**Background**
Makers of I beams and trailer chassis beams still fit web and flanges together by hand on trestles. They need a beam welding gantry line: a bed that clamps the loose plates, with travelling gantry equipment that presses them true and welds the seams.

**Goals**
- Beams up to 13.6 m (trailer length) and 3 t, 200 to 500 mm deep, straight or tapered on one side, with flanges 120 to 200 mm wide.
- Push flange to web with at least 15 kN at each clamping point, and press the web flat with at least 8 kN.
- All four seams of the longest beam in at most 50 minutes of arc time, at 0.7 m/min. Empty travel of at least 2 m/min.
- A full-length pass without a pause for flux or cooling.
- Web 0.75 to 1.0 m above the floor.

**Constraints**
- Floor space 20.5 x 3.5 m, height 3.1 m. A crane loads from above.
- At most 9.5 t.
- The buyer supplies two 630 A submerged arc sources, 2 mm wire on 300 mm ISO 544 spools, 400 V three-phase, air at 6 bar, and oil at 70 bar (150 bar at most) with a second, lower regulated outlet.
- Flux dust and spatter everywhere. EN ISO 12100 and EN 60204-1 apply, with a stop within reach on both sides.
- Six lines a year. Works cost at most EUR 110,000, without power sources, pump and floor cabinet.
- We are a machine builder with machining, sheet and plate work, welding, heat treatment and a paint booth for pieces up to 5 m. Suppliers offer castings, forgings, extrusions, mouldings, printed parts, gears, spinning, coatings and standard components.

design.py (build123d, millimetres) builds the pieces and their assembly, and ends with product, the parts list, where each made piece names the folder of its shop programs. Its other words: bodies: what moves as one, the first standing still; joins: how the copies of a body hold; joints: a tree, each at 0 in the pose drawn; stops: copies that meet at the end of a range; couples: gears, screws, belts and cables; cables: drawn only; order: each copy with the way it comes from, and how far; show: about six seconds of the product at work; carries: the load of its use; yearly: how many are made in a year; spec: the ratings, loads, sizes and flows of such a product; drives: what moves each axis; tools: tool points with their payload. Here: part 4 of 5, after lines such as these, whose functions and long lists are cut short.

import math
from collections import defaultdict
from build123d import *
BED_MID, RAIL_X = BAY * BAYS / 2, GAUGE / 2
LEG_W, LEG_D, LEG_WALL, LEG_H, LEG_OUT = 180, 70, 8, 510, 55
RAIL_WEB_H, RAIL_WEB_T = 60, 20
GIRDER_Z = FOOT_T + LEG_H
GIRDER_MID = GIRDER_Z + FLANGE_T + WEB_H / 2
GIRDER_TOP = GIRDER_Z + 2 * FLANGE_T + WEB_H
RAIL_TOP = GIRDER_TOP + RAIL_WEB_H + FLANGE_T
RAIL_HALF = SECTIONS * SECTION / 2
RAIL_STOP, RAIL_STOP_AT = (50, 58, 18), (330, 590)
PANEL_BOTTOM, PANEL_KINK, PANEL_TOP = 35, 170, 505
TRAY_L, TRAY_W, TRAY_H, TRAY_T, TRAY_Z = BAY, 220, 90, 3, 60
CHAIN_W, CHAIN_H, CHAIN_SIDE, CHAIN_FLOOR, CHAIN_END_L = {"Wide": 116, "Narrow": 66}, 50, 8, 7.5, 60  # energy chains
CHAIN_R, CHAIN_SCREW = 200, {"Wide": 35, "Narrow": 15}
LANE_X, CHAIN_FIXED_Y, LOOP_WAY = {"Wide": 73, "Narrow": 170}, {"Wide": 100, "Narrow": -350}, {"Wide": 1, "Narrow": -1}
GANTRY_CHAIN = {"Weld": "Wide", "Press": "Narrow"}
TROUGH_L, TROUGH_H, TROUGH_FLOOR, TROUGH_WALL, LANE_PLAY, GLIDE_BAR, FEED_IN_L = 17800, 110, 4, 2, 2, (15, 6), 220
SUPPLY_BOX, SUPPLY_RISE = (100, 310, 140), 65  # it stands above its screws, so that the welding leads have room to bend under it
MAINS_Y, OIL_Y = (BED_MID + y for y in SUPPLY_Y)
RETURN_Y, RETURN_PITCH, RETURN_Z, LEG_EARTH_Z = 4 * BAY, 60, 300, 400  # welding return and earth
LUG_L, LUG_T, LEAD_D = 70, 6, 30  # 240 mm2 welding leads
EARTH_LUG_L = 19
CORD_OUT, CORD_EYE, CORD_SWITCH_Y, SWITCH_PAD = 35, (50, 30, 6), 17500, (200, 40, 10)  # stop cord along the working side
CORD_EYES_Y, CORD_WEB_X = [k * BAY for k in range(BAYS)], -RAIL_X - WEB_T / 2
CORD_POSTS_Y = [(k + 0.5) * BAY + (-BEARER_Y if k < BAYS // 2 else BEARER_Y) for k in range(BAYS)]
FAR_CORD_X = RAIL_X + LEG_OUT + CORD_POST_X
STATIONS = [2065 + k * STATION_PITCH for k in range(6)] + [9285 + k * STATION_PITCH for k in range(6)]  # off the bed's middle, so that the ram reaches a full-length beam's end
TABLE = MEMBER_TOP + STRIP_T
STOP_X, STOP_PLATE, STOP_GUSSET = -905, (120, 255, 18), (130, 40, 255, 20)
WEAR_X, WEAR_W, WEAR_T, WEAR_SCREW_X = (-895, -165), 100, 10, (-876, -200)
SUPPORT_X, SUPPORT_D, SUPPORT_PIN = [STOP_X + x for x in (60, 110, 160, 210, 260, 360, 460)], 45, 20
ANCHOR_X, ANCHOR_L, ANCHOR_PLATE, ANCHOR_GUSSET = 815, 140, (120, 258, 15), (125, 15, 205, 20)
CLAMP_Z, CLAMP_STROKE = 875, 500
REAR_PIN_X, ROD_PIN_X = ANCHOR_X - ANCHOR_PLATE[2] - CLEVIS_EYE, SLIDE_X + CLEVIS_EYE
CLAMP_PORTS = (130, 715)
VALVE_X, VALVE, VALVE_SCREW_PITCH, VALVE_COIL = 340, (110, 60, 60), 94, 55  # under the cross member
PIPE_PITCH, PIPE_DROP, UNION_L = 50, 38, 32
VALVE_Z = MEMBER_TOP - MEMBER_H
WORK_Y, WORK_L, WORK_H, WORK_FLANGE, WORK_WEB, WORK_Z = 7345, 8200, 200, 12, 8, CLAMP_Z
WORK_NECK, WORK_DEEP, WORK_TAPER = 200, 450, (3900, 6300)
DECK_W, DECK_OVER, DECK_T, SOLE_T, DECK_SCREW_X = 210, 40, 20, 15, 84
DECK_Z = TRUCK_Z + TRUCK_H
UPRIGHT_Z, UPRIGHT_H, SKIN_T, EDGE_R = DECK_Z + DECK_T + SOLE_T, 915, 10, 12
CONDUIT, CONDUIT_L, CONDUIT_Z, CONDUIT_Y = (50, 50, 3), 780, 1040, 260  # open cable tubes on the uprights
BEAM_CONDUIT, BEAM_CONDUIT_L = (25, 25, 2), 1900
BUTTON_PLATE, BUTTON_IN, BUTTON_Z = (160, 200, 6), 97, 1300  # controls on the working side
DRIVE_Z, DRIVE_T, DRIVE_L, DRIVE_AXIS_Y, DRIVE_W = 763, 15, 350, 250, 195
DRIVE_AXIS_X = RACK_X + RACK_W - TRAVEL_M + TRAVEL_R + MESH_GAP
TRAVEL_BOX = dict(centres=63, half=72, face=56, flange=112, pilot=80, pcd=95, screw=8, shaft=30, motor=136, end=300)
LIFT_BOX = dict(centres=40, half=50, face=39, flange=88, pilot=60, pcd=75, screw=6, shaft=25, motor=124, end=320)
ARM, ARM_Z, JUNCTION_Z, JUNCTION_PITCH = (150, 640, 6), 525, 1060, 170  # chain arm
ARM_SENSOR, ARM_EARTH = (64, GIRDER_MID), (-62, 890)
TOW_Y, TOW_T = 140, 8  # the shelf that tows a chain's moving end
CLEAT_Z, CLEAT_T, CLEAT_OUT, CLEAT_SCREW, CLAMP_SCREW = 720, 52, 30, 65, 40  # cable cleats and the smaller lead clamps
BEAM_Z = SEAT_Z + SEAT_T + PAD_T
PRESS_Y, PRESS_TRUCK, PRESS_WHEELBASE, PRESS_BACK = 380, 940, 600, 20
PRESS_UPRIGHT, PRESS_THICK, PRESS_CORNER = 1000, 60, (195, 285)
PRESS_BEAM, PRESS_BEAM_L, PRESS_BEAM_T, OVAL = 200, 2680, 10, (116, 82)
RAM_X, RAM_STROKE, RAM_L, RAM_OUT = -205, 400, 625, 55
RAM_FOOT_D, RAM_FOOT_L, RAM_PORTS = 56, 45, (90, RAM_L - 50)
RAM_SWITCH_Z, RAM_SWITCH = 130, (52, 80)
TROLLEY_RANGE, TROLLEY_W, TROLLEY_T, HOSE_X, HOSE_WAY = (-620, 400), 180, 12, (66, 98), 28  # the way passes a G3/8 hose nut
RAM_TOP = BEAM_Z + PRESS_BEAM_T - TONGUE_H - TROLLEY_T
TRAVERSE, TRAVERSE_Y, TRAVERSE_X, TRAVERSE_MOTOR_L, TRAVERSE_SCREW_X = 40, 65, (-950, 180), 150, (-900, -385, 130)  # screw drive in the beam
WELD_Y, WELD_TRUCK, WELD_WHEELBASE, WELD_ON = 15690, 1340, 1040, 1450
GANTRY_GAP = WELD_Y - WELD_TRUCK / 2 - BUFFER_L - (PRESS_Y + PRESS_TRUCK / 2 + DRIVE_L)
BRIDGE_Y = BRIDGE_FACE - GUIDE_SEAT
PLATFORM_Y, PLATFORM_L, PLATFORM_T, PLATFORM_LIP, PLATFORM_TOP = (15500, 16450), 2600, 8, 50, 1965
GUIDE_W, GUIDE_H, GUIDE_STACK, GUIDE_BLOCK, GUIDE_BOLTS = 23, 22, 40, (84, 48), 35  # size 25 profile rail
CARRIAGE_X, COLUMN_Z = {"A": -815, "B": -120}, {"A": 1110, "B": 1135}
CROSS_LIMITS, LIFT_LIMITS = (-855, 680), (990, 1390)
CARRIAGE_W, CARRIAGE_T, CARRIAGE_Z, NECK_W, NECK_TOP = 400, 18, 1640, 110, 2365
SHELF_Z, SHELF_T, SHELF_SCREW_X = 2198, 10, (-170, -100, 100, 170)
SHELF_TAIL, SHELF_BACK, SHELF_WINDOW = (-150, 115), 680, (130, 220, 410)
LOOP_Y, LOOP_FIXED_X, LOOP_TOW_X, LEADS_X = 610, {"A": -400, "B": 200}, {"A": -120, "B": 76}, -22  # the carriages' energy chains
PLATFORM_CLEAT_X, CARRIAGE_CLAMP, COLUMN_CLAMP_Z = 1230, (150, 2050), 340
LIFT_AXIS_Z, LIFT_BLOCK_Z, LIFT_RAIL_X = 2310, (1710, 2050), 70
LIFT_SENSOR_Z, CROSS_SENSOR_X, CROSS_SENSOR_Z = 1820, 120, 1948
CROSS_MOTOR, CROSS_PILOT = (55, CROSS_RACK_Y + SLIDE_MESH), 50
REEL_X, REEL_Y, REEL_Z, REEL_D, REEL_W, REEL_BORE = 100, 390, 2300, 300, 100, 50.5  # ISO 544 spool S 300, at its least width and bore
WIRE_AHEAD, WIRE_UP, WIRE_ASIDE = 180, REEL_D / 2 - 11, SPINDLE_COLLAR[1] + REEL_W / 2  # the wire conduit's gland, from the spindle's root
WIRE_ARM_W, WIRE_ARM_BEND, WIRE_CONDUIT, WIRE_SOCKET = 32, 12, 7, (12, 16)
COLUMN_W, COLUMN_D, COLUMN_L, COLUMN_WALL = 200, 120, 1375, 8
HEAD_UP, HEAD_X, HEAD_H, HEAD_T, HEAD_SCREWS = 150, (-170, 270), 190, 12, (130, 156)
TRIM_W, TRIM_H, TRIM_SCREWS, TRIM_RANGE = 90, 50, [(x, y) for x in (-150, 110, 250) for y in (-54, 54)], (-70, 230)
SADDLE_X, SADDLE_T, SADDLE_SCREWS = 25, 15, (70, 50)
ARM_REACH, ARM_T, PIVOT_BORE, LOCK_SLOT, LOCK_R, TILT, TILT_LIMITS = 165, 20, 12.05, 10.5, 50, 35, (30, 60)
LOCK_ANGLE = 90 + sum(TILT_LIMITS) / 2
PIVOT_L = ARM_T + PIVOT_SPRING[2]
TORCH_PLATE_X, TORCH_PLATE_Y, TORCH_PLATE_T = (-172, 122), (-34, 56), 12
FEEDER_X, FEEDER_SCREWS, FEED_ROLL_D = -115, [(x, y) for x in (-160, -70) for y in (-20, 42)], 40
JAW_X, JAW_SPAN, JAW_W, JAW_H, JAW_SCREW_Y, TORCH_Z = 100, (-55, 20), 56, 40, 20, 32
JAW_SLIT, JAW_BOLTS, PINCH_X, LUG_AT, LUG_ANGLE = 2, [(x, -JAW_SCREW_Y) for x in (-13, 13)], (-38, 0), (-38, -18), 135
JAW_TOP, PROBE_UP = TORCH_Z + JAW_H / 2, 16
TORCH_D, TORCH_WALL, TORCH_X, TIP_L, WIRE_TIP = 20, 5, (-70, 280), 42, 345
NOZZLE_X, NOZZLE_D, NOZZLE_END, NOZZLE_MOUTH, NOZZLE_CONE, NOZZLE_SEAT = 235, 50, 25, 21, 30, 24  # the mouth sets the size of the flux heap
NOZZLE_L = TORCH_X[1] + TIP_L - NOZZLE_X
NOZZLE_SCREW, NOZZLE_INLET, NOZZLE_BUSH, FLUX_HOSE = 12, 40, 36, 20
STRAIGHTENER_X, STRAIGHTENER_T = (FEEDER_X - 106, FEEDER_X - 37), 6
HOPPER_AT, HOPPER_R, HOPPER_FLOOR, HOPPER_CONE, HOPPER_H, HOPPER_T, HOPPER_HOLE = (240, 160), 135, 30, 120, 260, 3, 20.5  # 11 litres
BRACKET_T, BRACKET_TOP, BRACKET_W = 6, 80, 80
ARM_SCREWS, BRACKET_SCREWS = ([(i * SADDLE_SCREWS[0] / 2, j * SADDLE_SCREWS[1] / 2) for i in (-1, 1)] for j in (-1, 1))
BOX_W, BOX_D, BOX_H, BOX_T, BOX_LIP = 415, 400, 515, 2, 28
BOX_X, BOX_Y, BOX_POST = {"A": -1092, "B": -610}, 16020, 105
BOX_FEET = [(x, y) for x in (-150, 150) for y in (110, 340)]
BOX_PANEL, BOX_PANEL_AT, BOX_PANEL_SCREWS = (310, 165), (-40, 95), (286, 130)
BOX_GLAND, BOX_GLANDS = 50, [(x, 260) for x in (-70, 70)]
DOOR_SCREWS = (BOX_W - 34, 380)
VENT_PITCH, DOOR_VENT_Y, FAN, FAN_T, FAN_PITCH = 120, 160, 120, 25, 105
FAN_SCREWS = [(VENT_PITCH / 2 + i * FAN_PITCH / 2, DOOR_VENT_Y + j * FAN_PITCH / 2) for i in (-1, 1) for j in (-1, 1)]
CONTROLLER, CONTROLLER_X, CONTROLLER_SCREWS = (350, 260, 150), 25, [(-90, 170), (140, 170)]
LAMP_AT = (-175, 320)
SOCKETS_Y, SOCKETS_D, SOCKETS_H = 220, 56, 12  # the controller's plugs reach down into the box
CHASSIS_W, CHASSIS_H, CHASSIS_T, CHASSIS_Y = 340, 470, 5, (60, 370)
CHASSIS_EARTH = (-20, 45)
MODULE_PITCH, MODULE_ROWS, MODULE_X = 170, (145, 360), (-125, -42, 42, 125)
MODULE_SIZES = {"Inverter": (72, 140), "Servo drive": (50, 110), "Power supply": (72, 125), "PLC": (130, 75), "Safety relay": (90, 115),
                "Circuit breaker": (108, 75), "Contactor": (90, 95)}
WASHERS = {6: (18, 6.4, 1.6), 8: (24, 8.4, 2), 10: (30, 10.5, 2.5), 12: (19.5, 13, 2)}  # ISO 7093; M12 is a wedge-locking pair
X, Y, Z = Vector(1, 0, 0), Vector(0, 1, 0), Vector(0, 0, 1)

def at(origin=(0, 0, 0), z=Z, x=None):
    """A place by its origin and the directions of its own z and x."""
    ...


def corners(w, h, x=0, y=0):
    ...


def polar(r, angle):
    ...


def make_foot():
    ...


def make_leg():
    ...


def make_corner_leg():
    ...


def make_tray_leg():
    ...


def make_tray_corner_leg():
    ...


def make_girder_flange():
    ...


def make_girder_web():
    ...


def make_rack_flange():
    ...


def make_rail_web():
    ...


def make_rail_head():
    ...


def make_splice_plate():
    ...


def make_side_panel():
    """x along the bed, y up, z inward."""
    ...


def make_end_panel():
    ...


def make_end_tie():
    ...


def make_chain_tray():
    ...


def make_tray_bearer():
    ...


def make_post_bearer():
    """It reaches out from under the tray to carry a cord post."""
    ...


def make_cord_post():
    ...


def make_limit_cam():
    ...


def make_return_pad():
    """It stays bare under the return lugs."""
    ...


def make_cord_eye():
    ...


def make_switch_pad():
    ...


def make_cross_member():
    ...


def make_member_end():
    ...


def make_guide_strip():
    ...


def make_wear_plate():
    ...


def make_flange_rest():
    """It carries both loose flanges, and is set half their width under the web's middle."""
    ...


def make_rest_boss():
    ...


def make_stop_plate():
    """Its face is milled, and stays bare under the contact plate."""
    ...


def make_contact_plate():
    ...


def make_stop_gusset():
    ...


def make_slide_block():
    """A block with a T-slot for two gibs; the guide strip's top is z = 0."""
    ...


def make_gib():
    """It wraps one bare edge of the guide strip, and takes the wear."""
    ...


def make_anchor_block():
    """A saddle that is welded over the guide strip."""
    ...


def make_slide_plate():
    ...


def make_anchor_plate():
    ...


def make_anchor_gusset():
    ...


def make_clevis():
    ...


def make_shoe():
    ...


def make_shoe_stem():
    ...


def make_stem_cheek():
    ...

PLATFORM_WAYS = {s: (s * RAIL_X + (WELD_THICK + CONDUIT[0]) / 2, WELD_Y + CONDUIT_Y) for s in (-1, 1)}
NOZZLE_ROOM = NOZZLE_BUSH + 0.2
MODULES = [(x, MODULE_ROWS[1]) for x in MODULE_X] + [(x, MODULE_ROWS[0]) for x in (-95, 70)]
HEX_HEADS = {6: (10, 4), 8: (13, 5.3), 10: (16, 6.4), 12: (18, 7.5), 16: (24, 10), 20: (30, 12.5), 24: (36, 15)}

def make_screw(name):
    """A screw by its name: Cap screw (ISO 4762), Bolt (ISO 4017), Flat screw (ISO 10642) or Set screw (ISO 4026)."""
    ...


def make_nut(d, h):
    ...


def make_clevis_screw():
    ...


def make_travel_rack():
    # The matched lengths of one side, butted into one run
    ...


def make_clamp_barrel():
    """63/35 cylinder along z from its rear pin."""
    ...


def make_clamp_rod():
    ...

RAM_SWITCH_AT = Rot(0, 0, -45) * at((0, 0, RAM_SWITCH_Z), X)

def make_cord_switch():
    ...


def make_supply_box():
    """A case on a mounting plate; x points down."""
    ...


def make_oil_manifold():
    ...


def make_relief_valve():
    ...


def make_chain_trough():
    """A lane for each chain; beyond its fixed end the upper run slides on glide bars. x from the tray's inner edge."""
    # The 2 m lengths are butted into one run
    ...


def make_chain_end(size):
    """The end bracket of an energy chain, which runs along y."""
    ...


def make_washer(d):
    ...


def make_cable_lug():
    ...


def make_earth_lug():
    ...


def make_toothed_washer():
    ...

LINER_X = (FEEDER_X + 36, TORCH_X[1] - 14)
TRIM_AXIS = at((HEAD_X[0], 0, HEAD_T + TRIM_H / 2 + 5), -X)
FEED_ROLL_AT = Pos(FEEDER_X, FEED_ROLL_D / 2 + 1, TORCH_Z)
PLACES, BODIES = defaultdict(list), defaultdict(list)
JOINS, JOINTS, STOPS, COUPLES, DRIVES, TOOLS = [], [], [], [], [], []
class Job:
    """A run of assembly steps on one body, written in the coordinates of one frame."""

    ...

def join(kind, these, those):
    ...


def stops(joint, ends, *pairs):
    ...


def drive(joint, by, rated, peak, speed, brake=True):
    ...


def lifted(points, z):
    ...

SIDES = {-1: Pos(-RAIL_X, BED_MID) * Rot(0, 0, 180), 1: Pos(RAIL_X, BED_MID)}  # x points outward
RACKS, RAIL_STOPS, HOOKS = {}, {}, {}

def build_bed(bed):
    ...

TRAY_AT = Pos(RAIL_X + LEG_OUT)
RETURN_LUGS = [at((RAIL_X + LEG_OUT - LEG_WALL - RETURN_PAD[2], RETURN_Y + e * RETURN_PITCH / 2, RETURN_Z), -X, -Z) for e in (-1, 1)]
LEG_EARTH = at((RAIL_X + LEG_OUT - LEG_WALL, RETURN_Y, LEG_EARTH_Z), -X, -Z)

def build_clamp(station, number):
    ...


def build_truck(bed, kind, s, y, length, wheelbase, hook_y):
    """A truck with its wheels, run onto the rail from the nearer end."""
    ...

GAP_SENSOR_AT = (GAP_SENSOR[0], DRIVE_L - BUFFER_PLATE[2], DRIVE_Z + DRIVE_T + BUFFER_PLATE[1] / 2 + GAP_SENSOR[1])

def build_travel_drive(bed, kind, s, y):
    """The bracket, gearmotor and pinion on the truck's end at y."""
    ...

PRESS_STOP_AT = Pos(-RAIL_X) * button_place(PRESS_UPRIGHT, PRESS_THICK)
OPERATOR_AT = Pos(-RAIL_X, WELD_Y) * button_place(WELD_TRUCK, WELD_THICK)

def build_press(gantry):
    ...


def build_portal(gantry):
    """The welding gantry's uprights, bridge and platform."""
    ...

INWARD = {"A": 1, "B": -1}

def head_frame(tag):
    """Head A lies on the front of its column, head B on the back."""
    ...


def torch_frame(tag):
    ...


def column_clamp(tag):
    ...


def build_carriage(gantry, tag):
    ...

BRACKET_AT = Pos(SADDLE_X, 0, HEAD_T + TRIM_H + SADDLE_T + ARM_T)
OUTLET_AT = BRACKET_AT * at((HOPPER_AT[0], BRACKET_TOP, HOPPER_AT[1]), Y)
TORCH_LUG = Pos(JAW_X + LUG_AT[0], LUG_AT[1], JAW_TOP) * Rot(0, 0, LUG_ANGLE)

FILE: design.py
def build_head(gantry, tag):
    s, saddle, torch, feed = INWARD[tag], f"saddle {tag}", f"torch {tag}", f"wire feed {tag}"
    head, top = gantry.on(head_frame(tag), f"column {tag}"), HEAD_T + TRIM_H + SADDLE_T
    head.put("Head plate")
    head.screws("Cap screw M8x20", lifted(corners(*HEAD_SCREWS), HEAD_T))
    unit = head.step([head.copy("Trim slide"), head.copy("Trim saddle", body=saddle), head.copy("Trim motor"), head.copy("Trim encoder")])
    head.screws("Cap screw M6x20", lifted(TRIM_SCREWS, HEAD_T + 9))
    head.joint(f"trim {tag}", "slide", saddle, X, (SADDLE_X, 0, top), range=TRIM_RANGE)
    stops(f"trim {tag}", TRIM_RANGE, unit[:2], unit[:2])
    drive(f"trim {tag}", unit[:2], 400, 800, 12)

    job = gantry.aside(torch_frame(tag), torch)
    carrier = job.put("Torch plate")
    unit = job.step([job.copy("Wire feeder"), job.copy("Feed roll", FEED_ROLL_AT, feed)])
    job.screws("Cap screw M6x20", lifted(FEEDER_SCREWS[2:], TORCH_PLATE_T + 9))
    axis = job.on(at((0, 0, TORCH_Z), X))
    collar = job.put("Torch clamp", Pos(JAW_X, 0, TORCH_Z))
    barrel = axis.put("Torch tube", Pos(0, 0, TORCH_X[0]), travel=220)
    job.screws("Cap screw M6x35", [(JAW_X + x, JAW_SCREW_Y, JAW_TOP) for x in PINCH_X])
    join("clamp", collar, barrel)
    faces = [JAW_TOP, 0][::s]  # the probe leads the arc on both heads
    job.put("Seam probe", at((JAW_X, 0, faces[0]), Z * s), way=Z * s)
    job.screws("Cap screw M6x70", [(JAW_X + x, y, faces[0] + 10 * s) for x, y in JAW_BOLTS], Z * s)
    job.put("Nut M6", *[at((JAW_X + x, y, faces[1]), Z * -s) for x, y in JAW_BOLTS], way=Z * -s)
    axis.put("Wire liner", Pos(0, 0, LINER_X[0]), travel=380)
    axis.put("Contact tip", Pos(0, 0, TORCH_X[1]))
    join("glue", axis.put("Nozzle bush", Pos(0, 0, NOZZLE_X), travel=110), barrel)  # with ceramic cement
    axis.put("Flux nozzle", at((0, 0, NOZZLE_X + NOZZLE_L), -Z), travel=110)
    axis.screws("Set screw M5x8", [(NOZZLE_BUSH / 2 + 8, 0, NOZZLE_X + NOZZLE_SCREW)], X)
    mount = Job(head.frame, saddle, job.steps)
    arm = mount.put("Head arm", at((SADDLE_X, 0, top + ARM_T / 2), Z * s, X * s), way=-Z)
    job.put("Pivot spring", at((0, 0, -ARM_T), -Z), way=-Z)
    job.put("Pivot screw", at((0, 0, -PIVOT_L), -Z), way=-Z)
    job.washers(10, [(*polar(LOCK_R, LOCK_ANGLE), -ARM_T)], -Z)
    job.screws("Bolt M10x35", [(*polar(LOCK_R, LOCK_ANGLE), -ARM_T - WASHERS[10][2])], -Z)
    head.take(job)
    face = head.on(BRACKET_AT, saddle)
    face.washers(6, lifted(ARM_SCREWS, 0))
    face.screws("Cap screw M6x30", lifted(ARM_SCREWS, WASHERS[6][2]))
    flux = head.aside(body=saddle)
    flux.put("Hopper bracket", BRACKET_AT)
    outlet = flux.on(OUTLET_AT)
    outlet.put("Flux hopper")
    outlet.put("Flux valve", Pos(0, 0, -BRACKET_T), way=-Z)
    outlet.put("Thin nut", Pos(0, 0, HOPPER_T), travel=HOPPER_H)
    head.take(flux, [Z * 250, -Y * 100, Z * 1500])
    face.screws("Cap screw M6x35", lifted(BRACKET_SCREWS, BRACKET_T))
    fitted = gantry.on(torch_frame(tag), torch)
    fitted.put("Wire straightener")
    fitted.screws("Cap screw M6x25", lifted(FEEDER_SCREWS[:2], TORCH_PLATE_T + 9 + STRAIGHTENER_T))
    fitted.put("Cable lug", TORCH_LUG)
    fitted.on(TORCH_LUG).screws("Bolt M10x20", [(0, 0, LUG_T)])
    job.on(body=saddle).joint(f"tilt {tag}", "hinge", torch, -Z, range=[a - TILT for a in TILT_LIMITS], holds_by=carrier + arm, after={f"lift {tag}": 200})
    job.on(FEED_ROLL_AT).joint(feed, "hinge", feed, Z)
    drive(feed, unit, 12, 20, 240, False)
    TOOLS.append({"on": barrel[0], "at": axis.point(0, 0, WIRE_TIP), "payload_kg": 15})


TRAVEL_DRIVE, LIFT_DRIVE, SERVO, SUPPLY, LOGIC, SWITCHGEAR = range(len(MODULES))


def module_names(tag):
    return ["Inverter", "Inverter", "Servo drive", "Power supply", *(("PLC", "Circuit breaker") if tag == "A" else ("Safety relay", "Contactor"))]


def build_box(box, tag):
    box.put("Box post", *[Pos(x, y, -BOX_POST) for x, y in BOX_FEET])
    job = box.aside()
    shell = job.put("Box shell")
    join("press", job.put("Clinch nut", *[at((x, BOX_T, z), Y) for x, z in corners(*BOX_PANEL_SCREWS, *BOX_PANEL_AT)], way=Y, travel=BOX_D), shell)
    for s in SIDES:
        wall = job.aside()
        sheet = wall.put("Box side", at((s * BOX_W / 2, 0, BOX_H / 2), Z * s, X * s))
        spots = [at((s * DOOR_SCREWS[0] / 2, BOX_D - BOX_T, (BOX_H + e * DOOR_SCREWS[1]) / 2), -Y) for e in (-1, 1)]
        join("press", wall.put("Clinch nut", *spots, way=[-Y * 10, X * -s * 40]), sheet)
        job.take(wall, X * s)
        join("weld", sheet, shell)
    job.put("Box grommet", *[Pos(x, y) for x, y in BOX_GLANDS], way=-Z)
    job.put("Weld controller", Pos(CONTROLLER_X, 0, BOX_H))
    job.screws("Cap screw M6x10", lifted(CONTROLLER_SCREWS, BOX_H - BOX_T), -Z)
    job.put("Signal lamp", Pos(*LAMP_AT, BOX_H))
    job.put("Thin nut", at((*LAMP_AT, BOX_H - BOX_T), -Z), way=[-Z * 30, X * 40, Y * 150])
    panel = job.on(at((BOX_PANEL_AT[0], 0, BOX_PANEL_AT[1]), -Y))
    panel.put("Vent panel")
    panel.screws("Cap screw M5x10", lifted(corners(*BOX_PANEL_SCREWS), BOX_T))
    box.take(job)

    job = box.aside()
    job.put("Chassis")
    wall = job.on(CHASSIS_WALL)
    for piece, (x, z) in zip(module_names(tag), MODULES):
        wall.put(piece, Pos(x, -z))
    wall.screws("Cap screw M5x10", [(x, e * MODULE_PITCH / 2 - z, 4) for x, z in MODULES for e in (-1, 1)])
    wall.on(Pos(CHASSIS_EARTH[0], -CHASSIS_EARTH[1])).earth()
    box.take(job, [Z * 10, Y * BOX_D])
    box.screws("Bolt M8x20", lifted(BOX_FEET, BOX_T + CHASSIS_T))
    door = box.aside(DOOR_AT)
    door.put("Box door")
    door.put("Fan", Pos(VENT_PITCH / 2, DOOR_VENT_Y, -FAN_T), way=-Z)
    door.screws("Cap screw M5x10", lifted(FAN_SCREWS, BOX_T))
    box.take(door, Y)
    box.on(DOOR_AT).screws("Cap screw M5x10", lifted(corners(*DOOR_SCREWS), BOX_T))


DOOR_AT = at((0, BOX_D, BOX_H / 2), Y, -X)
CHASSIS_WALL = at((0, CHASSIS_Y[0] + CHASSIS_T, 0), Y)
BOX_AT = {tag: Pos(x, BOX_Y, PLATFORM_TOP + BOX_POST) for tag, x in BOX_X.items()}
LOADED = [y for y in STATIONS if WORK_Y < y < WORK_Y + WORK_L]


def beam_depth(y):
    share = min(max((y - WORK_Y - WORK_TAPER[0]) / (WORK_TAPER[1] - WORK_TAPER[0]), 0), 1)
    return WORK_NECK + share * (WORK_DEEP - WORK_NECK)


def load_beam(bed):
    """At each station the web lies on two supports, pegged as far apart as the flanges allow."""
    way_out, top = WORK_Y + WORK_L + 250, TABLE + WEAR_T
    bed.joint("beam", "slide", "beam", -Y, (STOP_X, WORK_Y, WORK_Z), range=[0, way_out], loose=True)
    for y in STATIONS:
        number, room = STATIONS.index(y) + 1, STOP_X + beam_depth(y - SUPPORT_D / 2) - WORK_FLANGE
        name, outer = f"outer support {number}", max(x for x in SUPPORT_X if x + SUPPORT_D / 2 < room)
        join("rests", bed.put("Web support", Pos(SUPPORT_X[0], y, top)), [f"Wear plate-{number}"])
        bed.on(body=name).put("Web support", Pos(outer, y, top))
        clear = {"weld travel": WELD_ON} if abs(y - WELD_Y) < WELD_TRUCK / 2 else {}
        bed.joint(name, "slide", name, Z, (outer, y, top), range=[0, 2100], loose=True, after={"beam": way_out, **clear})
    bed.on(body="beam").put("Beam", Pos(STOP_X, WORK_Y, WORK_Z), travel=400)


def build_line():
    bed = Job(Location(), "bed", [])
    build_bed(bed)
    for k, y in enumerate(STATIONS):
        build_clamp(bed.on(Pos(0, y)), k + 1)
    load_beam(bed)
    reach = [RAIL_HALF - y - RAIL_STOP[0] / 2 for y in RAIL_STOP_AT]
    for s in SIDES:
        build_truck(bed, "Press", s, PRESS_Y, PRESS_TRUCK, PRESS_WHEELBASE, PRESS_Y - PRESS_BACK - BED_MID + reach[0])
        build_truck(bed, "Weld", s, WELD_Y, WELD_TRUCK, WELD_WHEELBASE, BED_MID + reach[1] - WELD_Y - WELD_ON)
        web = bed.on(at((s * (RAIL_X - RAIL_WEB_T / 2), BED_MID, GIRDER_TOP + RAIL_WEB_H / 2), X * -s))
        spots = [(e * (RAIL_HALF - y), 0) for e, y in zip((-1, 1), RAIL_STOP_AT)]
        RAIL_STOPS[s] = web.put("Rail stop", *[Pos(*p) for p in spots])
        web.screws("Bolt M16x35", lifted(spots, RAIL_STOP[2]), Z, Z * 200)
    meet = "Buffer-1", "Buffer plate-1"
    span = [-GANTRY_GAP, WELD_ON]
    bed.joint("weld travel", "slide", "weld gantry", Y, (0, WELD_Y, RAIL_TOP), range=span)
    stops("weld travel", span, meet, (HOOKS["Weld", 1][1], RAIL_STOPS[1][1]))
    span = [-PRESS_BACK, GANTRY_GAP + WELD_ON]
    bed.joint("press travel", "slide", "press gantry", Y, (0, PRESS_Y, RAIL_TOP), range=span, after={"weld travel": WELD_ON})
    stops("press travel", span, (HOOKS["Press", 1][0], RAIL_STOPS[1][0]), meet)
    build_press(bed.on(Pos(0, PRESS_Y), "press gantry"))
    welder = bed.on(body="weld gantry")
    build_portal(welder)
    for s in SIDES:
        build_travel_drive(bed, "Press", s, PRESS_Y + PRESS_TRUCK / 2)
        build_travel_drive(bed, "Weld", s, WELD_Y + WELD_TRUCK / 2)
    for tag in INWARD:
        build_carriage(welder, tag)
    for tag in INWARD:
        build_head(welder, tag)
        build_box(welder.on(BOX_AT[tag]), tag)
    return bed.steps


def depth(body):
    return next((1 + depth(joint["on"]) for joint in JOINTS if joint["moves"] == body), 0)


ORDER = build_line()
JOINTS = sorted(JOINTS, key=lambda joint: depth(joint["on"]))


# ---- Cables and hoses ----

CABLES = []
POWER, SIGNAL, HOSE, EARTH = "black rubber", "light grey plastic", "black rubber", "green plastic"


def via(body, *points, frame=Location()):
    return [(body, (frame * Pos(*p)).position) for p in points]


def cable(d, finish, run, bend=5):
    """A cable along corner points, each on its body; the corners are rounded over so many diameters."""
    through = []
    for k, ((first, a), (second, b)) in enumerate(zip(run, run[1:])):
        way, ends = (b - a).normalized(), (k > 0, k < len(run) - 2)
        cut = min(bend * d, (b - a).length * 0.9 / max(sum(ends), 1))
        through += [[body, [round(v, 2) for v in p], [round(v, 4) for v in way]] for body, p in ((first, a + way * cut * ends[0]), (second, b - way * cut * ends[1]))]
    CABLES.append({"d": d, "finish": finish, "through": through})


def passing(body, p, way):
    return [body, [round(v, 2) for v in p], [round(v, 4) for v in way.normalized()]]


def stiff_cable(d, finish, run, radius):
    """A cable or hose whose corners are true arcs: of the radius at a square corner, and wider at a slight one."""
    legs = [b - a for (_, a), (_, b) in zip(run, run[1:])]
    turns = [0, *(max(math.tan(math.radians(a.get_angle(b) / 2)), 0.02) for a, b in zip(legs, legs[1:])), 0]
    room = [leg.length / (a + b) for leg, a, b in zip(legs, turns, turns[1:])]
    cuts = [0, *(min(turn * min(a, b), radius * max(turn, 1)) for turn, a, b in zip(turns[1:], room, room[1:])), 0]
    through = []
    for (first, a), (second, b), leg, start, end in zip(run, run[1:], legs, cuts, cuts[1:]):
        if leg.length - start - end > 5:
            through.append(passing(first, a + leg.normalized() * start, leg))
        through.append(passing(second, b - leg.normalized() * end, leg))
    CABLES.append({"d": d, "finish": finish, "through": through})


def free_sweep(d, finish, run):
    """A springy conduit in one curve, which touches each inner leg of the run at its middle."""
    shares = [0, *[0.5] * (len(run) - 3), 1]
    CABLES.append({"d": d, "finish": finish, "through": [passing(body, a + (b - a) * share, b - a) for (_, a), (body, b), share in zip(run, run[1:], shares)]})


def beside(run, across, u, v=0):
    """A lead of a bundle, u and v from its middle line; across is the direction of u at the start."""
    ways = [(b - a).normalized() for (_, a), (_, b) in zip(run, run[1:])]
    shift, lead = across * u + ways[0].cross(across) * v, []
    for (body, p), a, b in zip(run, [ways[0], *ways], [*ways, ways[-1]]):
        corner = shift - a * (shift.dot(a + b) / a.dot(a + b))
        lead.append((body, p + corner))
        shift = corner - b * corner.dot(b)
    return lead


def half_turn(centre, way, r):
    """The corners round a chain's loop, from its lower run to its upper."""
    return [tuple(Vector(centre) + way * u + Z * z) for u, z in (polar(r / math.cos(math.pi / 8), 45 * k - 67.5) for k in range(4))]


def links(run, across, size):
    for s in (-1, 1):
        cable(CHAIN_H, "black plastic", beside(run, across, s * (CHAIN_W[size] - CHAIN_H) / 2), 0.45 * (run[2][1] - run[1][1]).length / CHAIN_H)


SUPPLY_X, OIL_X = (RAIL_X + LEG_OUT + TRAY_W + out for out in (SUPPLY_BOX[2] / 2, 30))
LEAD_BEND, HOSE_D, HOSE_BEND = 95, 16, 70  # the hold-down's hoses are SAE 100R17, DN 10, with swept elbows at the manifold
ARM_FACE = RAIL_X + DECK_W / 2 + ARM[2]
JUNCTION_X, JUNCTION_HALF = ARM_FACE + CLEAT_OUT, 72.5
UNDER = 17  # services pass under tray and panel, clear of the moving chains
# Each lead's diameter and its place in a chain's section
GANTRY_LEADS = {"Weld": {"current A": (LEAD_D, -34, 0), "current B": (LEAD_D, -3, 0), "mains": (12, 20, 0), "control": (10, 32, 0), "source A": (8, 43, 6), "source B": (8, 43, -6)},
                "Press": {"down": (HOSE_D, -1, 0), "up": (HOSE_D, 16, 0), "motors": (14, -16, -7), "control": (10, -16, 7)}}
CARRIAGE_LEADS = {"current": (LEAD_D, 17, 0), "trim": (8, -5, -10), "feeder": (8, -5, 0), "valve": (5, -15, -10), "probe": (5, -15, 0),
                  "encoder": (4, -15, 10), "sense": (4, -25, 0), "limits": (5, -25, -10), "cross": (8, -38, -7), "lift": (10, -38, 5)}
# Slack for the whole lift, trim and tilt: a bow above the column's clamp, one beyond the way over the slide, and one in the flux hose
LIFT_BOW, LIFT_BOW_UP, SLIDE_PASS = 175, (375, 255), (135, 82, 130)
TRIM_BOW = {"A": (120, -130, 340), "B": (10, 210, 350)}
FLUX_BOW = {"A": [(75, 20, -155), (70, 130, -215)], "B": [(50, -30, -130), (220, 45, -260)]}
# The live wire's insulating conduit stands apart from the leads, in one wide sweep before its column: lead-out, two corners and lead-in
WIRE_BOW = {"A": (310, (-40, -510, 2240), (-560, -620, 1890), 310), "B": (280, (510, -480, 2130), (620, -300, 1550), 200)}


def from_supply(slot, oil=False):
    """Down from the supply box or the oil manifold."""
    x, y = OIL_X if oil else SUPPLY_X, (OIL_Y if oil else MAINS_Y) + 32 * slot
    return via("bed", (x, y, TRAY_Z + TRAY_H / 2 - (30 if oil else SUPPLY_BOX[0] / 2 - SUPPLY_RISE)), (x, y, UNDER)), y


def into_lug(body, lug):
    return via(body, *[(LUG_L + x, 0, LEAD_D / 2 + 1) for x in (90, 0)], frame=lug)


def lay_bed():
    level, union, coil = VALVE_Z - PIPE_DROP, VALVE[1] / 2 + UNION_L, VALVE_Z - VALVE[2] - VALVE_COIL / 2
    # A length of pipe joins each valve block to the next; the first block's free unions are capped
    for s, slot in ((-1, -3), (1, -4)):
        x, last = VALVE_X + s * PIPE_PITCH / 2, STATIONS[-1]
        for y, on in zip(STATIONS, STATIONS[1:]):
            cable(16, "zinc steel", via("bed", (x, y + union, level), (x, on - union, level)))
        start, y = from_supply(slot, oil=True)
        cable(16, HOSE, start + via("bed", (x, y, UNDER), (x, last + 300, UNDER), (x, last + 300, level), (x, last + union, level)))
    start, y = from_supply(-1.5)
    cable(7, SIGNAL, start + via("bed", (VALVE_X + 100, y, UNDER), (VALVE_X + 100, LOADED[0], coil), (VALVE_X + 18, LOADED[0], coil)))
    for y, on in zip(STATIONS, STATIONS[1:]):
        cable(7, SIGNAL, via("bed", (VALVE_X, y + 18, coil), (VALVE_X, on - 18, coil)))
    for y in STATIONS:
        for s, port in zip((1, -1), CLAMP_PORTS):
            x, end, behind, rise = VALVE_X + s * (VALVE[0] / 2 + UNION_L), REAR_PIN_X - port, y + 122 - 8 * s, ANCHOR_X + ANCHOR_L / 2
            cable(12, HOSE, via("bed", (x, y, level), (x + s * 70, y, level), (x + s * 70, behind, level + 20), (rise, behind, level + 90),
                                (rise, behind, CLAMP_Z), (end, behind, CLAMP_Z), (end, y + 52, CLAMP_Z)))
    for slot, inside, lug in zip((-3, -4), (210, 170), RETURN_LUGS):
        start, y = from_supply(slot)
        stiff_cable(LEAD_D, POWER, start + via("bed", (RAIL_X - inside, y, UNDER), (RAIL_X - inside, lug.position.Y, UNDER)) + into_lug("bed", lug), LEAD_BEND)
    start, y = from_supply(-2)
    cable(6, EARTH, start + via("bed", (RAIL_X - 250, y, UNDER), (RAIL_X - 250, RETURN_Y, UNDER))
          + via("bed", (EARTH_LUG_L + 40, 0, 80), (EARTH_LUG_L + 40, 0, 4), (EARTH_LUG_L, 0, 4), frame=LEG_EARTH))
    x, end = CORD_WEB_X - CORD_OUT, CORD_SWITCH_Y + JUNCTION_HALF
    tied = via("bed", (-CORD_OUT / 3, CORD_EYE[2], 0), (0, 200, 0), frame=Pos(x, CORD_EYES_Y[0], GIRDER_MID))
    cable(3, "red plastic", tied + via("bed", (x, CORD_SWITCH_Y - JUNCTION_HALF, GIRDER_MID)))
    start, y = from_supply(-1)
    gap, inside = (PANEL_TOP + GIRDER_Z) / 2, 120 - RAIL_X
    cable(6, SIGNAL, start + via("bed", (inside, y, UNDER), (inside, end + 60, UNDER), (inside, end + 60, gap), (x - 15, end + 60, gap), (x, end + 60, GIRDER_MID), (x, end, GIRDER_MID)))
    # The far cord's switch is wired in series with this one, across the bed and up its post
    far, y, high = FAR_CORD_X, CORD_POSTS_Y[-1], GIRDER_MID + 12
    tied = via("bed", (0, CORD_EYE[2], CORD_OUT / 3), (0, 200, 0), frame=Pos(far, CORD_POSTS_Y[0], GIRDER_MID))
    cable(3, "red plastic", tied + via("bed", (far, y - JUNCTION_HALF, GIRDER_MID)))
    cable(6, SIGNAL, via("bed", (x, end, high), (x, end + 75, high), (x - 15, end + 75, gap), (inside, end + 75, gap), (inside, end + 75, UNDER),
                         (inside, y + 25, UNDER), (far, y + 25, UNDER), (far, y + 25, 500), (far, y + 130, 545), (far, y + 130, GIRDER_MID),
                         (far, y + JUNCTION_HALF, GIRDER_MID)))


def lay_chain(kind, y, loop, slots):
    """A gantry's energy chain, whose loop lies so far beyond the arm; gives each lead's run from the supply up through the arm's cleat."""
    body, size = f"{kind.lower()} gantry", GANTRY_CHAIN[kind]
    way, x, fixed, half = LOOP_WAY[size], LANE_X[size], BED_MID + CHAIN_FIXED_Y[size], CHAIN_END_L / 2
    low = TRAY_Z + TRAY_T + TROUGH_FLOOR + CHAIN_H / 2
    high, entry = low + 2 * CHAIN_R, fixed - way * (CHAIN_END_L + FEED_IN_L)
    middle = (via("bed", (x, fixed + way * half, low), frame=TRAY_AT)
              + via(body, *half_turn((x, y + way * loop, low + CHAIN_R), Y * way, CHAIN_R), (x, y + way * (TOW_Y + half), high), frame=TRAY_AT))
    links(middle, X, size)
    middle = via("bed", (x, entry, UNDER + 10), (x, fixed - way * CHAIN_END_L, low), frame=TRAY_AT) + middle[1:-1] + via(body, (x, y + way * (TOW_Y - 2 * half), high), frame=TRAY_AT)
    runs = {}
    for (name, (_, u, v)), slot in zip(GANTRY_LEADS[kind].items(), slots):
        oil = name in ("down", "up")
        (start, y0), lead = from_supply(slot, oil), beside(middle, X, u, v)
        turn = y0 if way * (entry - y0) > 60 else entry - way * (200 + 4 * v)
        if not oil:
            start += via("bed", *[(SUPPLY_X, turn, UNDER)] * (turn != y0), (lead[0][1].X, turn, UNDER))
        runs[name] = start + lead + via(body, (JUNCTION_X + v + 10, y + u, high + 25 + way * u), (JUNCTION_X + v - 5, y + u, CLEAT_Z + 110))
    return runs


def into_junction(run):
    body, last = run[-1]
    return run[:-1] + via(body, (last.X, last.Y, JUNCTION_Z - JUNCTION_HALF))


def lay_arm(body, y):
    """The end-of-travel sensor's lead, and the gantry's earth."""
    (sy, sz), (ey, ez), low = ARM_SENSOR, ARM_EARTH, JUNCTION_Z - JUNCTION_HALF
    cable(5, SIGNAL, via(body, (22, sy, sz), (62, sy, sz), (62, sy, low - 90), (62, 50, low - 40), (62, 50, low), frame=Pos(ARM_FACE, y)))
    cable(5, EARTH, via(body, (4, ey, ez + EARTH_LUG_L), (4, ey, ez + 45), (15, -52, low - 25), (15, -52, low), frame=Pos(ARM_FACE, y)))


def to_motor(s, end):
    """From above a travel gearmotor into its terminal box."""
    x = s * (RAIL_X + DRIVE_AXIS_X + TRAVEL_BOX["centres"] + TRAVEL_BOX["motor"] / 2 + 8)
    y, top = end + DRIVE_AXIS_Y - TRAVEL_BOX["half"] - 60, DRIVE_Z + DRIVE_T + TRAVEL_BOX["face"] + 40
    return [(x, y, top + 44), (x, y, top)]


def down_conduit(s, x, y, end):
    """From the foot of an upright's conduit, round the sole, to the travel gearmotor."""
    (_, turn, z), low = to_motor(s, end)[0], UPRIGHT_Z + 25
    return [(x, y, low), (x, turn - 40, low), (x + s * 30, turn, z), *to_motor(s, end)]

def lay_press():
    body, trolley, here, end = "press gantry", "press trolley", Pos(0, PRESS_Y), PRESS_TRUCK / 2
    runs = lay_chain("Press", PRESS_Y, TOW_Y + CHAIN_END_L / 2 + PRESS_BACK / 2, (1, 3, 4, 4.5))
    for name in ("motors", "control"):
        cable(GANTRY_LEADS["Press"][name][0], POWER, into_junction(runs[name]))
    lay_arm(body, PRESS_Y)
    left, right = (s * RAIL_X + (PRESS_THICK + CONDUIT[0]) / 2 for s in SIDES)
    middle, behind, low = BEAM_Z + PRESS_BEAM / 2, (PRESS_BEAM + BEAM_CONDUIT[0]) / 2, UPRIGHT_Z + 15

    def from_box(z):
        return via(body, (JUNCTION_X, 60, JUNCTION_Z + z), (JUNCTION_X, 130, JUNCTION_Z + z), frame=here)

    def up_conduit(u, v):
        return via(body, (JUNCTION_X, 160 + v, low), (right + u, CONDUIT_Y + v, low), (right + u, CONDUIT_Y + v, middle + u / 2), frame=here)

    def into_beam(u, v):
        """Through the oval opening in the right end."""
        out = PRESS_BEAM_L / 2 + 90 + u
        return up_conduit(u, v) + via(body, (out, 150, middle + u), (out, v, middle + u), (RAIL_X, v, middle + u), frame=here)

    def to_trolley(v, x):
        """A loop that rolls on the beam's floor, across the slot from the drive, and down through the trolley."""
        y, floor, crest = v - TRAVERSE_Y, BEAM_Z + PRESS_BEAM_T + HOSE_D / 2, middle + 70 - 0.75 * v
        return (via(body, (RAIL_X - 300, y, floor), frame=here)
                + via(trolley, *[(RAM_X - 400, y, z) for z in (floor, crest)], (RAM_X + x, 0, crest), (RAM_X + x, 0, RAM_TOP - 50), frame=here))

    def across(u):
        return up_conduit(u, 12) + via(body, *[(x, y, middle + u / 2) for x, y in ((RAIL_X - 100, behind), (150 - RAIL_X, behind), (left + u, CONDUIT_Y))], frame=here)

    cable(10, SIGNAL, from_box(-10) + across(-8) + via(body, *down_conduit(-1, left - 8, CONDUIT_Y, end), frame=here))
    cable(6, SIGNAL, from_box(5) + across(10) + via(body, (left + 10, CONDUIT_Y, low + 10), frame=here)
          + via(body, (0, low + 10 - BUTTON_Z, 35), (0, -JUNCTION_HALF, 35), frame=here * PRESS_STOP_AT))
    x, y, _ = to_motor(1, end)[0]
    cable(10, SIGNAL, from_box(-50) + via(body, (x, y, JUNCTION_Z - 100), to_motor(1, end)[1], frame=here))
    for name, u, v, way, port in zip(("down", "up"), (-12, 12), (12, -12), HOSE_X, RAM_PORTS):
        stiff_cable(HOSE_D, HOSE, runs[name] + into_beam(u, -12) + to_trolley(v, way) + via(trolley, (RAM_X + HOSE_X[0], 0, RAM_TOP - port + 12), frame=here), HOSE_BEND)
    switch = here * at((RAM_X, 0, RAM_TOP), -Z) * RAM_SWITCH_AT
    cable(5, SIGNAL, from_box(20) + into_beam(0, -12) + to_trolley(0, sum(HOSE_X) / 2) + via(trolley, *[(0, 0, RAM_SWITCH[1] + z) for z in (30, 0)], frame=switch))
    x, z = TRAVERSE_X[1] + TRAVERSE_MOTOR_L, BEAM_Z + PRESS_BEAM_T + TRAVERSE / 2
    cable(8, SIGNAL, from_box(-30) + into_beam(0, 0) + via(body, (RAIL_X - 200, TRAVERSE_Y, z), (x, TRAVERSE_Y, z), frame=here))
    x, y, z = Vector(RAIL_X, end - 22) + Vector(GAP_SENSOR_AT)
    cable(5, SIGNAL, from_box(40) + via(body, (JUNCTION_X, end + 60, DECK_Z - 15), (x, end + 130, DECK_Z - 15), (x, y - 60, z), (x, y, z), frame=here))


def terminal(tag, module, across=0, upper=False):
    """From a module's terminal row straight out towards the door."""
    (x, z), front = MODULES[module], CHASSIS_Y[0] + CHASSIS_T + MODULE_SIZES[module_names(tag)[module]][1] + 12
    z += 57 if upper else -57
    return via("weld gantry", (x + across, front, z), (x + across, BOX_GLANDS[0][1] + 30 * upper, z), frame=BOX_AT[tag])


CONTROLLER_PLUGS = ("supply", "PLC", "source", "feeder", "encoder", "valve", "sense")


def plug(tag, name):
    """From one of the weld controller's plugs down into the box."""
    u, v = polar(18, 360 * CONTROLLER_PLUGS.index(name) / len(CONTROLLER_PLUGS))
    x, y, top = CONTROLLER_X + u, SOCKETS_Y + v, BOX_H - SOCKETS_H
    return via("weld gantry", (x, y, top), (x, y, top - 35), (x, y + 100, top - 60), frame=BOX_AT[tag])


def gland(tag, side, k):
    """Down through a grommet to the platform."""
    (x, y), (u, v) = BOX_GLANDS[side], polar(14, 40 * k)
    return via("weld gantry", (x + u, y + v, 50), (x + u, y + v, 18 - BOX_POST + 4 * k), frame=BOX_AT[tag])


def out_of_box(tag, side, k):
    """On from a grommet to the strip of platform between the boxes and the carriages' chains."""
    run = gland(tag, side, k)
    return run + via("weld gantry", (run[-1][1].X, BOX_Y - 110 + 7 * k, run[-1][1].Z))


def along_platform(run, x):
    """On from the end of a run, across the gantry."""
    return run + via("weld gantry", (x, run[-1][1].Y, run[-1][1].Z))


def lay_welder():
    body, end = "weld gantry", WELD_Y + WELD_TRUCK / 2
    runs = lay_chain("Weld", WELD_Y, 1300, (0, 1, 2, 2.5, 3, 3.4))
    lay_arm(body, WELD_Y)

    def riser(name):
        """Up the right upright and through the cleat on the platform."""
        _, u, v = GANTRY_LEADS["Weld"][name]
        z = PLATFORM_TOP + CLEAT_OUT + v
        return via(body, *[(x, WELD_Y + u, h) for x, h in ((JUNCTION_X + 120, JUNCTION_Z + 400), (JUNCTION_X + 120, z), (RAIL_X - 130, z))])

    def feed_in(name, tag, k, target):
        """Through the junction box to a terminal in a box."""
        d, u, v = GANTRY_LEADS["Weld"][name]
        cable(d, POWER, into_junction(runs[name]))
        top = via(body, *[(JUNCTION_X + v, WELD_Y + u, JUNCTION_Z + JUNCTION_HALF + z) for z in (0, 90)])
        cable(d, POWER, top + riser(name) + along_platform(target + out_of_box(tag, 0, k), RAIL_X - 130)[::-1])

    def link(d, finish, k, in_a, in_b):
        cable(d, finish, in_a + gland("A", 0, k) + (in_b + gland("B", 0, k))[::-1])

    # Both 24 V supplies are fed from the breakers, ahead of the contactor; only the inverters lie behind it
    feed_in("mains", "A", 0, terminal("A", SWITCHGEAR, -30))
    cable(6, POWER, terminal("A", SWITCHGEAR, 30, True) + terminal("A", SUPPLY, 24)[::-1])
    link(6, POWER, 1, terminal("A", SWITCHGEAR, 0, True), terminal("B", SUPPLY, 24))
    link(10, POWER, 2, terminal("A", SWITCHGEAR, -30, True), terminal("B", SWITCHGEAR, -30))
    link(8, POWER, 3, terminal("A", TRAVEL_DRIVE, 20), terminal("B", SWITCHGEAR, -30, True))
    cable(8, POWER, terminal("B", SWITCHGEAR, 0, True) + terminal("B", TRAVEL_DRIVE, 20)[::-1])
    # Stop circuit, contactor coil, and the PLC's bus and outputs for box B
    feed_in("control", "B", 0, terminal("B", LOGIC))
    cable(5, SIGNAL, terminal("B", LOGIC, 32, True) + terminal("B", SWITCHGEAR, 30, True)[::-1])
    link(8, SIGNAL, 4, terminal("A", LOGIC, 32), terminal("B", LOGIC, 32))
    link(6, SIGNAL, 5, terminal("A", LOGIC, 48), plug("B", "PLC"))
    cable(6, SIGNAL, terminal("A", LOGIC, 20, True) + plug("A", "PLC")[::-1])
    lamps = {tag: via(body, (*LAMP_AT, BOX_H - 16), (*LAMP_AT, BOX_H - 70), frame=place) for tag, place in BOX_AT.items()}
    cable(4, SIGNAL, terminal("A", LOGIC, -40, True) + lamps["A"][::-1])
    link(4, SIGNAL, 5.6, terminal("A", LOGIC, -48), lamps["B"])
    (x, y), low = PLATFORM_WAYS[-1], UPRIGHT_Z + 25
    cable(8, SIGNAL, terminal("A", LOGIC) + gland("A", 0, 8) + via(body, (x + 7, y + 90, PLATFORM_TOP + 60), (x + 7, y, PLATFORM_TOP + 60), (x + 7, y, low))
          + via(body, (0, low - BUTTON_Z, 35), (0, -JUNCTION_HALF, 35), frame=OPERATOR_AT))
    for tag, s in INWARD.items():
        for first, second in ((TRAVEL_DRIVE, LIFT_DRIVE), (SUPPLY, SERVO), (SUPPLY, LOGIC)):
            cable(6, POWER, terminal(tag, first, 12, True) + terminal(tag, second, -12, True)[::-1])
        for module in (TRAVEL_DRIVE, LIFT_DRIVE, SERVO):
            cable(5, SIGNAL, terminal(tag, LOGIC, 6 * module, True) + terminal(tag, module, -16)[::-1])
        cable(8, POWER, terminal(tag, SUPPLY, 0, True) + plug(tag, "supply")[::-1])
        feed_in(f"source {tag}", tag, 6.3, plug(tag, "source"))
        cable(4, POWER, terminal(tag, SUPPLY, -24, True) + via(body, *[(VENT_PITCH / 2, DOOR_VENT_Y, -FAN_T - z) for z in (40, 0)], frame=BOX_AT[tag] * DOOR_AT))
        x, y = PLATFORM_WAYS[-s]
        cable(10, SIGNAL, terminal(tag, TRAVEL_DRIVE) + gland(tag, 0, 7.2)
              + via(body, (x - 5, y + 250, PLATFORM_TOP + 60), (x - 5, y, PLATFORM_TOP + 70), *down_conduit(-s, x - 5, y, end)))
        (u, w), wall = CHASSIS_EARTH, CHASSIS_Y[0] + CHASSIS_T + 4
        cable(5, EARTH, terminal(tag, SUPPLY, -24) + via(body, (u + 50, wall + 160, w), (u + 50, wall, w), (u + EARTH_LUG_L, wall, w), frame=BOX_AT[tag]))
        u = GANTRY_LEADS["Weld"][f"current {tag}"][1]
        round_box = via(body, *[(JUNCTION_X + 10, WELD_Y + u - 90, JUNCTION_Z + z) for z in (-110, 130)])
        swing_wide = via(body, (RAIL_X - 400, WELD_Y + u - 40, PLATFORM_TOP + CLEAT_OUT))
        lay_carriage(tag, runs[f"current {tag}"] + round_box + riser(f"current {tag}") + swing_wide)


def lay_carriage(tag, current):
    s, x0, gantry = INWARD[tag], CARRIAGE_X[tag], "weld gantry"
    carriage, column, saddle, torch = (f"{name} {tag}" for name in ("carriage", "column", "saddle", "torch"))
    here, head, plate = Pos(x0, BRIDGE_Y), head_frame(tag), torch_frame(tag)
    front, top, half = -GUIDE_STACK - CARRIAGE_T, SHELF_Z + SHELF_T + 30, CHAIN_END_L / 2
    low, high, lane, fixed = PLATFORM_TOP + CHAIN_H / 2, SHELF_Z - CHAIN_H / 2, BRIDGE_Y + LOOP_Y, LOOP_FIXED_X[tag]
    # The two chains loop away from each other, so they never meet
    loop = fixed - s * (CHAIN_H + (abs(CROSS_LIMITS[s > 0] - x0) - CARRIAGE_W) / 2)
    bend = via(gantry, *half_turn((loop, lane, (low + high) / 2), X * -s, (high - low) / 2))
    links(via(gantry, (fixed - s * half, lane, low)) + bend + via(carriage, (LOOP_TOW_X[tag] - s * half, LOOP_Y, high), frame=here), Y, "Wide")
    side, pivot = s * CARRIAGE_CLAMP[0], SADDLE_X - s * ARM_REACH
    to_shelf = (via(gantry, (fixed + s * 220, lane, low)) + bend
                + via(carriage, (LEADS_X, LOOP_Y, high), (LEADS_X, SHELF_WINDOW[2] + 70, high), (LEADS_X, SHELF_WINDOW[2] - 40, top), frame=here))
    onward = via(carriage, (LEADS_X, 260, top), (side, 200, top), (side, 80, top), (side, front - CLEAT_OUT, top + 80), (side, front - CLEAT_OUT, CARRIAGE_CLAMP[1] - 120), frame=here)

    def lead(name, start, middle):
        _, u, v = CARRIAGE_LEADS[name]
        run = beside(middle, Y, u, v)
        return along_platform(start, run[0][1].X) + run

    def drop(name):
        """From the carriage's clamp in a slack bow to the column's."""
        _, u, v = CARRIAGE_LEADS[name]
        return via(column, *[(u - s * LIFT_BOW, up, CLEAT_OUT + v) for up in LIFT_BOW_UP], (u, 140, CLEAT_OUT + v), frame=here * column_clamp(tag))

    def over_slide(name, out=SLIDE_PASS[2]):
        """Down through the column's clamp and flat over the slide, under the carriage plate's edge at the top of the lift."""
        (_, u, v), (x, y, _) = CARRIAGE_LEADS[name], SLIDE_PASS
        return via(column, (COLUMN_W / 2 + CLEAT_OUT + v, y + v, -COLUMN_D / 2 - u), (x - u, y + v, out), frame=head)

    def bow(name):
        """On round a bow that opens as the saddle runs away."""
        (_, u, v), (first, last, out) = CARRIAGE_LEADS[name], TRIM_BOW[tag]
        return over_slide(name) + via(column, (first - u, SLIDE_PASS[1] + v, out - s * u), frame=head) + via(saddle, (last + u, v - 30, out - s * u), frame=head)

    def to_head(name, start, *last):
        cable(CARRIAGE_LEADS[name][0], SIGNAL, lead(name, start, to_shelf + onward) + drop(name) + [p for run in last for p in run])

    motor_z = LIFT_AXIS_Z - LIFT_BOX["centres"]
    cable(10, SIGNAL, lead("lift", terminal(tag, LIFT_DRIVE) + out_of_box(tag, 1, 0), to_shelf) + via(
        carriage, (LEADS_X, 225, motor_z), (-s * 280, 180, motor_z), (-s * 280, LIFT_BOX["face"] - GUIDE_STACK + LIFT_BOX["motor"] / 2, motor_z), frame=here))
    cable(8, SIGNAL, lead("cross", terminal(tag, SERVO) + out_of_box(tag, 1, 2), to_shelf) + via(
        carriage, (CROSS_MOTOR[0], CROSS_MOTOR[1] + 100, top + 110), (CROSS_MOTOR[0], CROSS_MOTOR[1] + 31, top + 110), frame=here))
    x, back, under = -s * CROSS_SENSOR_X, 22 - GUIDE_STACK, CARRIAGE_Z - 20
    limits = via(carriage, (0, back + 18, LIFT_SENSOR_Z), (0, back, LIFT_SENSOR_Z), frame=here)
    cable(5, SIGNAL, lead("limits", terminal(tag, LOGIC, -32) + out_of_box(tag, 1, 1), to_shelf + onward)
          + via(carriage, (side, front - 15, under), (side, back, under), frame=here) + limits)
    cable(5, SIGNAL, limits[::-1] + via(carriage, (x, back, under), (x, front - 45, under), (x, front - 45, CROSS_SENSOR_Z), (x, front - 22, CROSS_SENSOR_Z), frame=here))

    trim, axis, valve = HEAD_X[0] - 60, TRIM_AXIS.position.Z, head * OUTLET_AT * Pos(0, 0, -BRACKET_T)
    probe = JAW_TOP + PROBE_UP if s > 0 else -PROBE_UP
    stiff_cable(LEAD_D, SIGNAL, lead("current", current, to_shelf + onward) + drop("current") + bow("current") + into_lug(torch, plate * TORCH_LUG), LEAD_BEND)
    to_head("trim", terminal(tag, SERVO, 12) + out_of_box(tag, 1, 4), over_slide("trim", axis), via(column, (trim, SLIDE_PASS[1], axis), (trim, 42, axis), frame=head))
    to_head("probe", terminal(tag, LOGIC, 10) + out_of_box(tag, 1, 3), bow("probe"),
            via(torch, (JAW_X + 50, 80, JAW_TOP + 60), (JAW_X + 50, 45, probe), (JAW_X + 50, 12, probe), frame=plate))
    for k, (name, last) in enumerate((
            ("valve", via(saddle, (100, -110, -21), (100, 0, -21), (55, 0, -21), frame=valve)),
            ("feeder", via(torch, (FEEDER_X, 110, 165), (FEEDER_X, 52, 165), frame=plate)),
            ("encoder", via(torch, (FEEDER_X, 100, 185), (FEEDER_X, 52, 185), frame=plate)),
            ("sense", via(torch, (LUG_L + 90, 0, 45), (0, 0, 45), (0, 0, LUG_T + HEX_HEADS[10][1]), frame=plate * TORCH_LUG)))):
        to_head(name, plug(tag, name) + out_of_box(tag, 1, 5 + k), bow(name)[:3 if name == "valve" else 4], last)
    reel, inlet = here * Pos(REEL_X + WIRE_ASIDE, REEL_Y, REEL_Z + WIRE_UP), STRAIGHTENER_X[0] - 2
    lead_out, upper, lower, lead_in = WIRE_BOW[tag]
    free_sweep(WIRE_CONDUIT, SIGNAL, via(carriage, *[(0, -WIRE_AHEAD - y, 0) for y in (0, lead_out)], frame=reel) + via(carriage, upper, frame=here)
               + via(column, lower, frame=here) + via(torch, *[(inlet - x, 0, TORCH_Z) for x in (lead_in, 0)], frame=plate))
    cable(2, "copper", via(carriage, (0, 0, 0), (0, -WIRE_AHEAD, 0), frame=reel))
    cable(2, "copper", via(torch, (inlet, 0, TORCH_Z), (TORCH_X[1] + TIP_L, 0, TORCH_Z), frame=plate))
    inlet = NOZZLE_X + NOZZLE_INLET
    cable(FLUX_HOSE, HOSE, via(saddle, (0, 0, -55), (0, 0, -90), *FLUX_BOW[tag], frame=valve) + via(torch, (inlet, 90, TORCH_Z), (inlet, NOZZLE_ROOM / 2, TORCH_Z), frame=plate))


lay_bed()
lay_press()
lay_welder()


def copies(piece, shape):
    return [place * shape for place in PLACES[piece]]


if __name__ == "__main__":
    assembly = Compound(children=[
        *copies("Foot", make_foot()),  # Foot
        *copies("Set screw M20x40", make_screw("Set screw M20x40")),  # Set screw M20x40
        *copies("Corner leg", make_corner_leg()),  # Corner leg
        *copies("Leg", make_leg()),  # Leg
        *copies("Girder flange", make_girder_flange()),  # Girder flange
        *copies("Girder web", make_girder_web()),  # Girder web
        *copies("Rack flange", make_rack_flange()),  # Rack flange
        *copies("Rail web", make_rail_web()),  # Rail web
        *copies("Rail head", make_rail_head()),  # Rail head
        *copies("Splice plate", make_splice_plate()),  # Splice plate
        *copies("Tray corner leg", make_tray_corner_leg()),  # Tray corner leg
        *copies("Tray leg", make_tray_leg()),  # Tray leg
        *copies("Return pad", make_return_pad()),  # Return pad
        *copies("Cord eye", make_cord_eye()),  # Cord eye
        *copies("Switch pad", make_switch_pad()),  # Switch pad
        *copies("Cord switch", make_cord_switch()),  # Cord switch
        *copies("End tie", make_end_tie()),  # End tie
        *copies("Cross member", make_cross_member()),  # Cross member
        *copies("Member end", make_member_end()),  # Member end
        *copies("Guide strip", make_guide_strip()),  # Guide strip
        *copies("Stop plate", make_stop_plate()),  # Stop plate
        *copies("Stop gusset", make_stop_gusset()),  # Stop gusset
        *copies("Contact plate", make_contact_plate()),  # Contact plate
        *copies("Rest boss", make_rest_boss()),  # Rest boss
        *copies("Flange rest", make_flange_rest()),  # Flange rest
        *copies("End panel", make_end_panel()),  # End panel
        *copies("Bolt M16x70", make_screw("Bolt M16x70")),  # Bolt M16x70
        *copies("Travel rack", make_travel_rack()),  # Travel rack
        *copies("Washer M8", make_washer(8)),  # Washer M8
        *copies("Bolt M8x25", make_screw("Bolt M8x25")),  # Bolt M8x25
        *copies("Side panel", make_side_panel()),  # Side panel
        *copies("Cap screw M6x10", make_screw("Cap screw M6x10")),  # Cap screw M6x10
        *copies("Limit cam", make_limit_cam()),  # Limit cam
        *copies("Chain tray", make_chain_tray()),  # Chain tray
        *copies("Tray bearer", make_tray_bearer()),  # Tray bearer
        *copies("Post bearer", make_post_bearer()),  # Post bearer
        *copies("Cord post", make_cord_post()),  # Cord post
        *copies("Bolt M8x12", make_screw("Bolt M8x12")),  # Bolt M8x12
        *copies("Supply box", make_supply_box()),  # Supply box
        *copies("Cap screw M6x16", make_screw("Cap screw M6x16")),  # Cap screw M6x16
        *copies("Nut M6", make_nut(6, 5.2)),  # Nut M6
        *copies("Oil manifold", make_oil_manifold()),  # Oil manifold
        *copies("Relief valve", make_relief_valve()),  # Relief valve
        *copies("Chain trough", make_chain_trough()),  # Chain trough
        *copies("Weld chain end", make_chain_end("Wide")),  # Weld chain end
        *copies("Press chain end", make_chain_end("Narrow")),  # Press chain end
        *copies("Carriage chain end", make_chain_end("Wide")),  # Carriage chain end
        *copies("Flat screw M6x16", make_screw("Flat screw M6x16")),  # Flat screw M6x16
        *copies("Cable lug", make_cable_lug()),  # Cable lug
        *copies("Bolt M10x25", make_screw("Bolt M10x25")),  # Bolt M10x25
        *copies("Toothed washer", make_toothed_washer()),  # Toothed washer
        *copies("Earth lug", make_earth_lug()),  # Earth lug
        *copies("Cap screw M5x8", make_screw("Cap screw M5x8")),  # Cap screw M5x8
        *copies("Wear plate", make_wear_plate()),  # Wear plate
        *copies("Flat screw M8x20", make_screw("Flat screw M8x20")),  # Flat screw M8x20
        *copies("Anchor block", make_anchor_block()),  # Anchor block
        *copies("Anchor plate", make_anchor_plate()),  # Anchor plate
        *copies("Anchor gusset", make_anchor_gusset()),  # Anchor gusset
        *copies("Clevis", make_clevis()),  # Clevis
        *copies("Slide block", make_slide_block()),  # Slide block
        *copies("Gib", make_gib()),  # Gib
        *copies("Cap screw M5x12", make_screw("Cap screw M5x12")),  # Cap screw M5x12
        *copies("Slide plate", make_slide_plate()),  # Slide plate
        *copies("Shoe stem", make_shoe_stem()),  # Shoe stem
        *copies("Stem cheek", make_stem_cheek()),  # Stem cheek
        *copies("Shoe", make_shoe()),  # Shoe
        *copies("Clamp barrel", make_clamp_barrel()),  # Clamp barrel
        *copies("Clamp rod", make_clamp_rod()),  # Clamp rod
        *copies("Clevis screw", make_clevis_screw()),  # Clevis screw
        *copies("Nut M16", make_nut(16, 14.8)),  # Nut M16
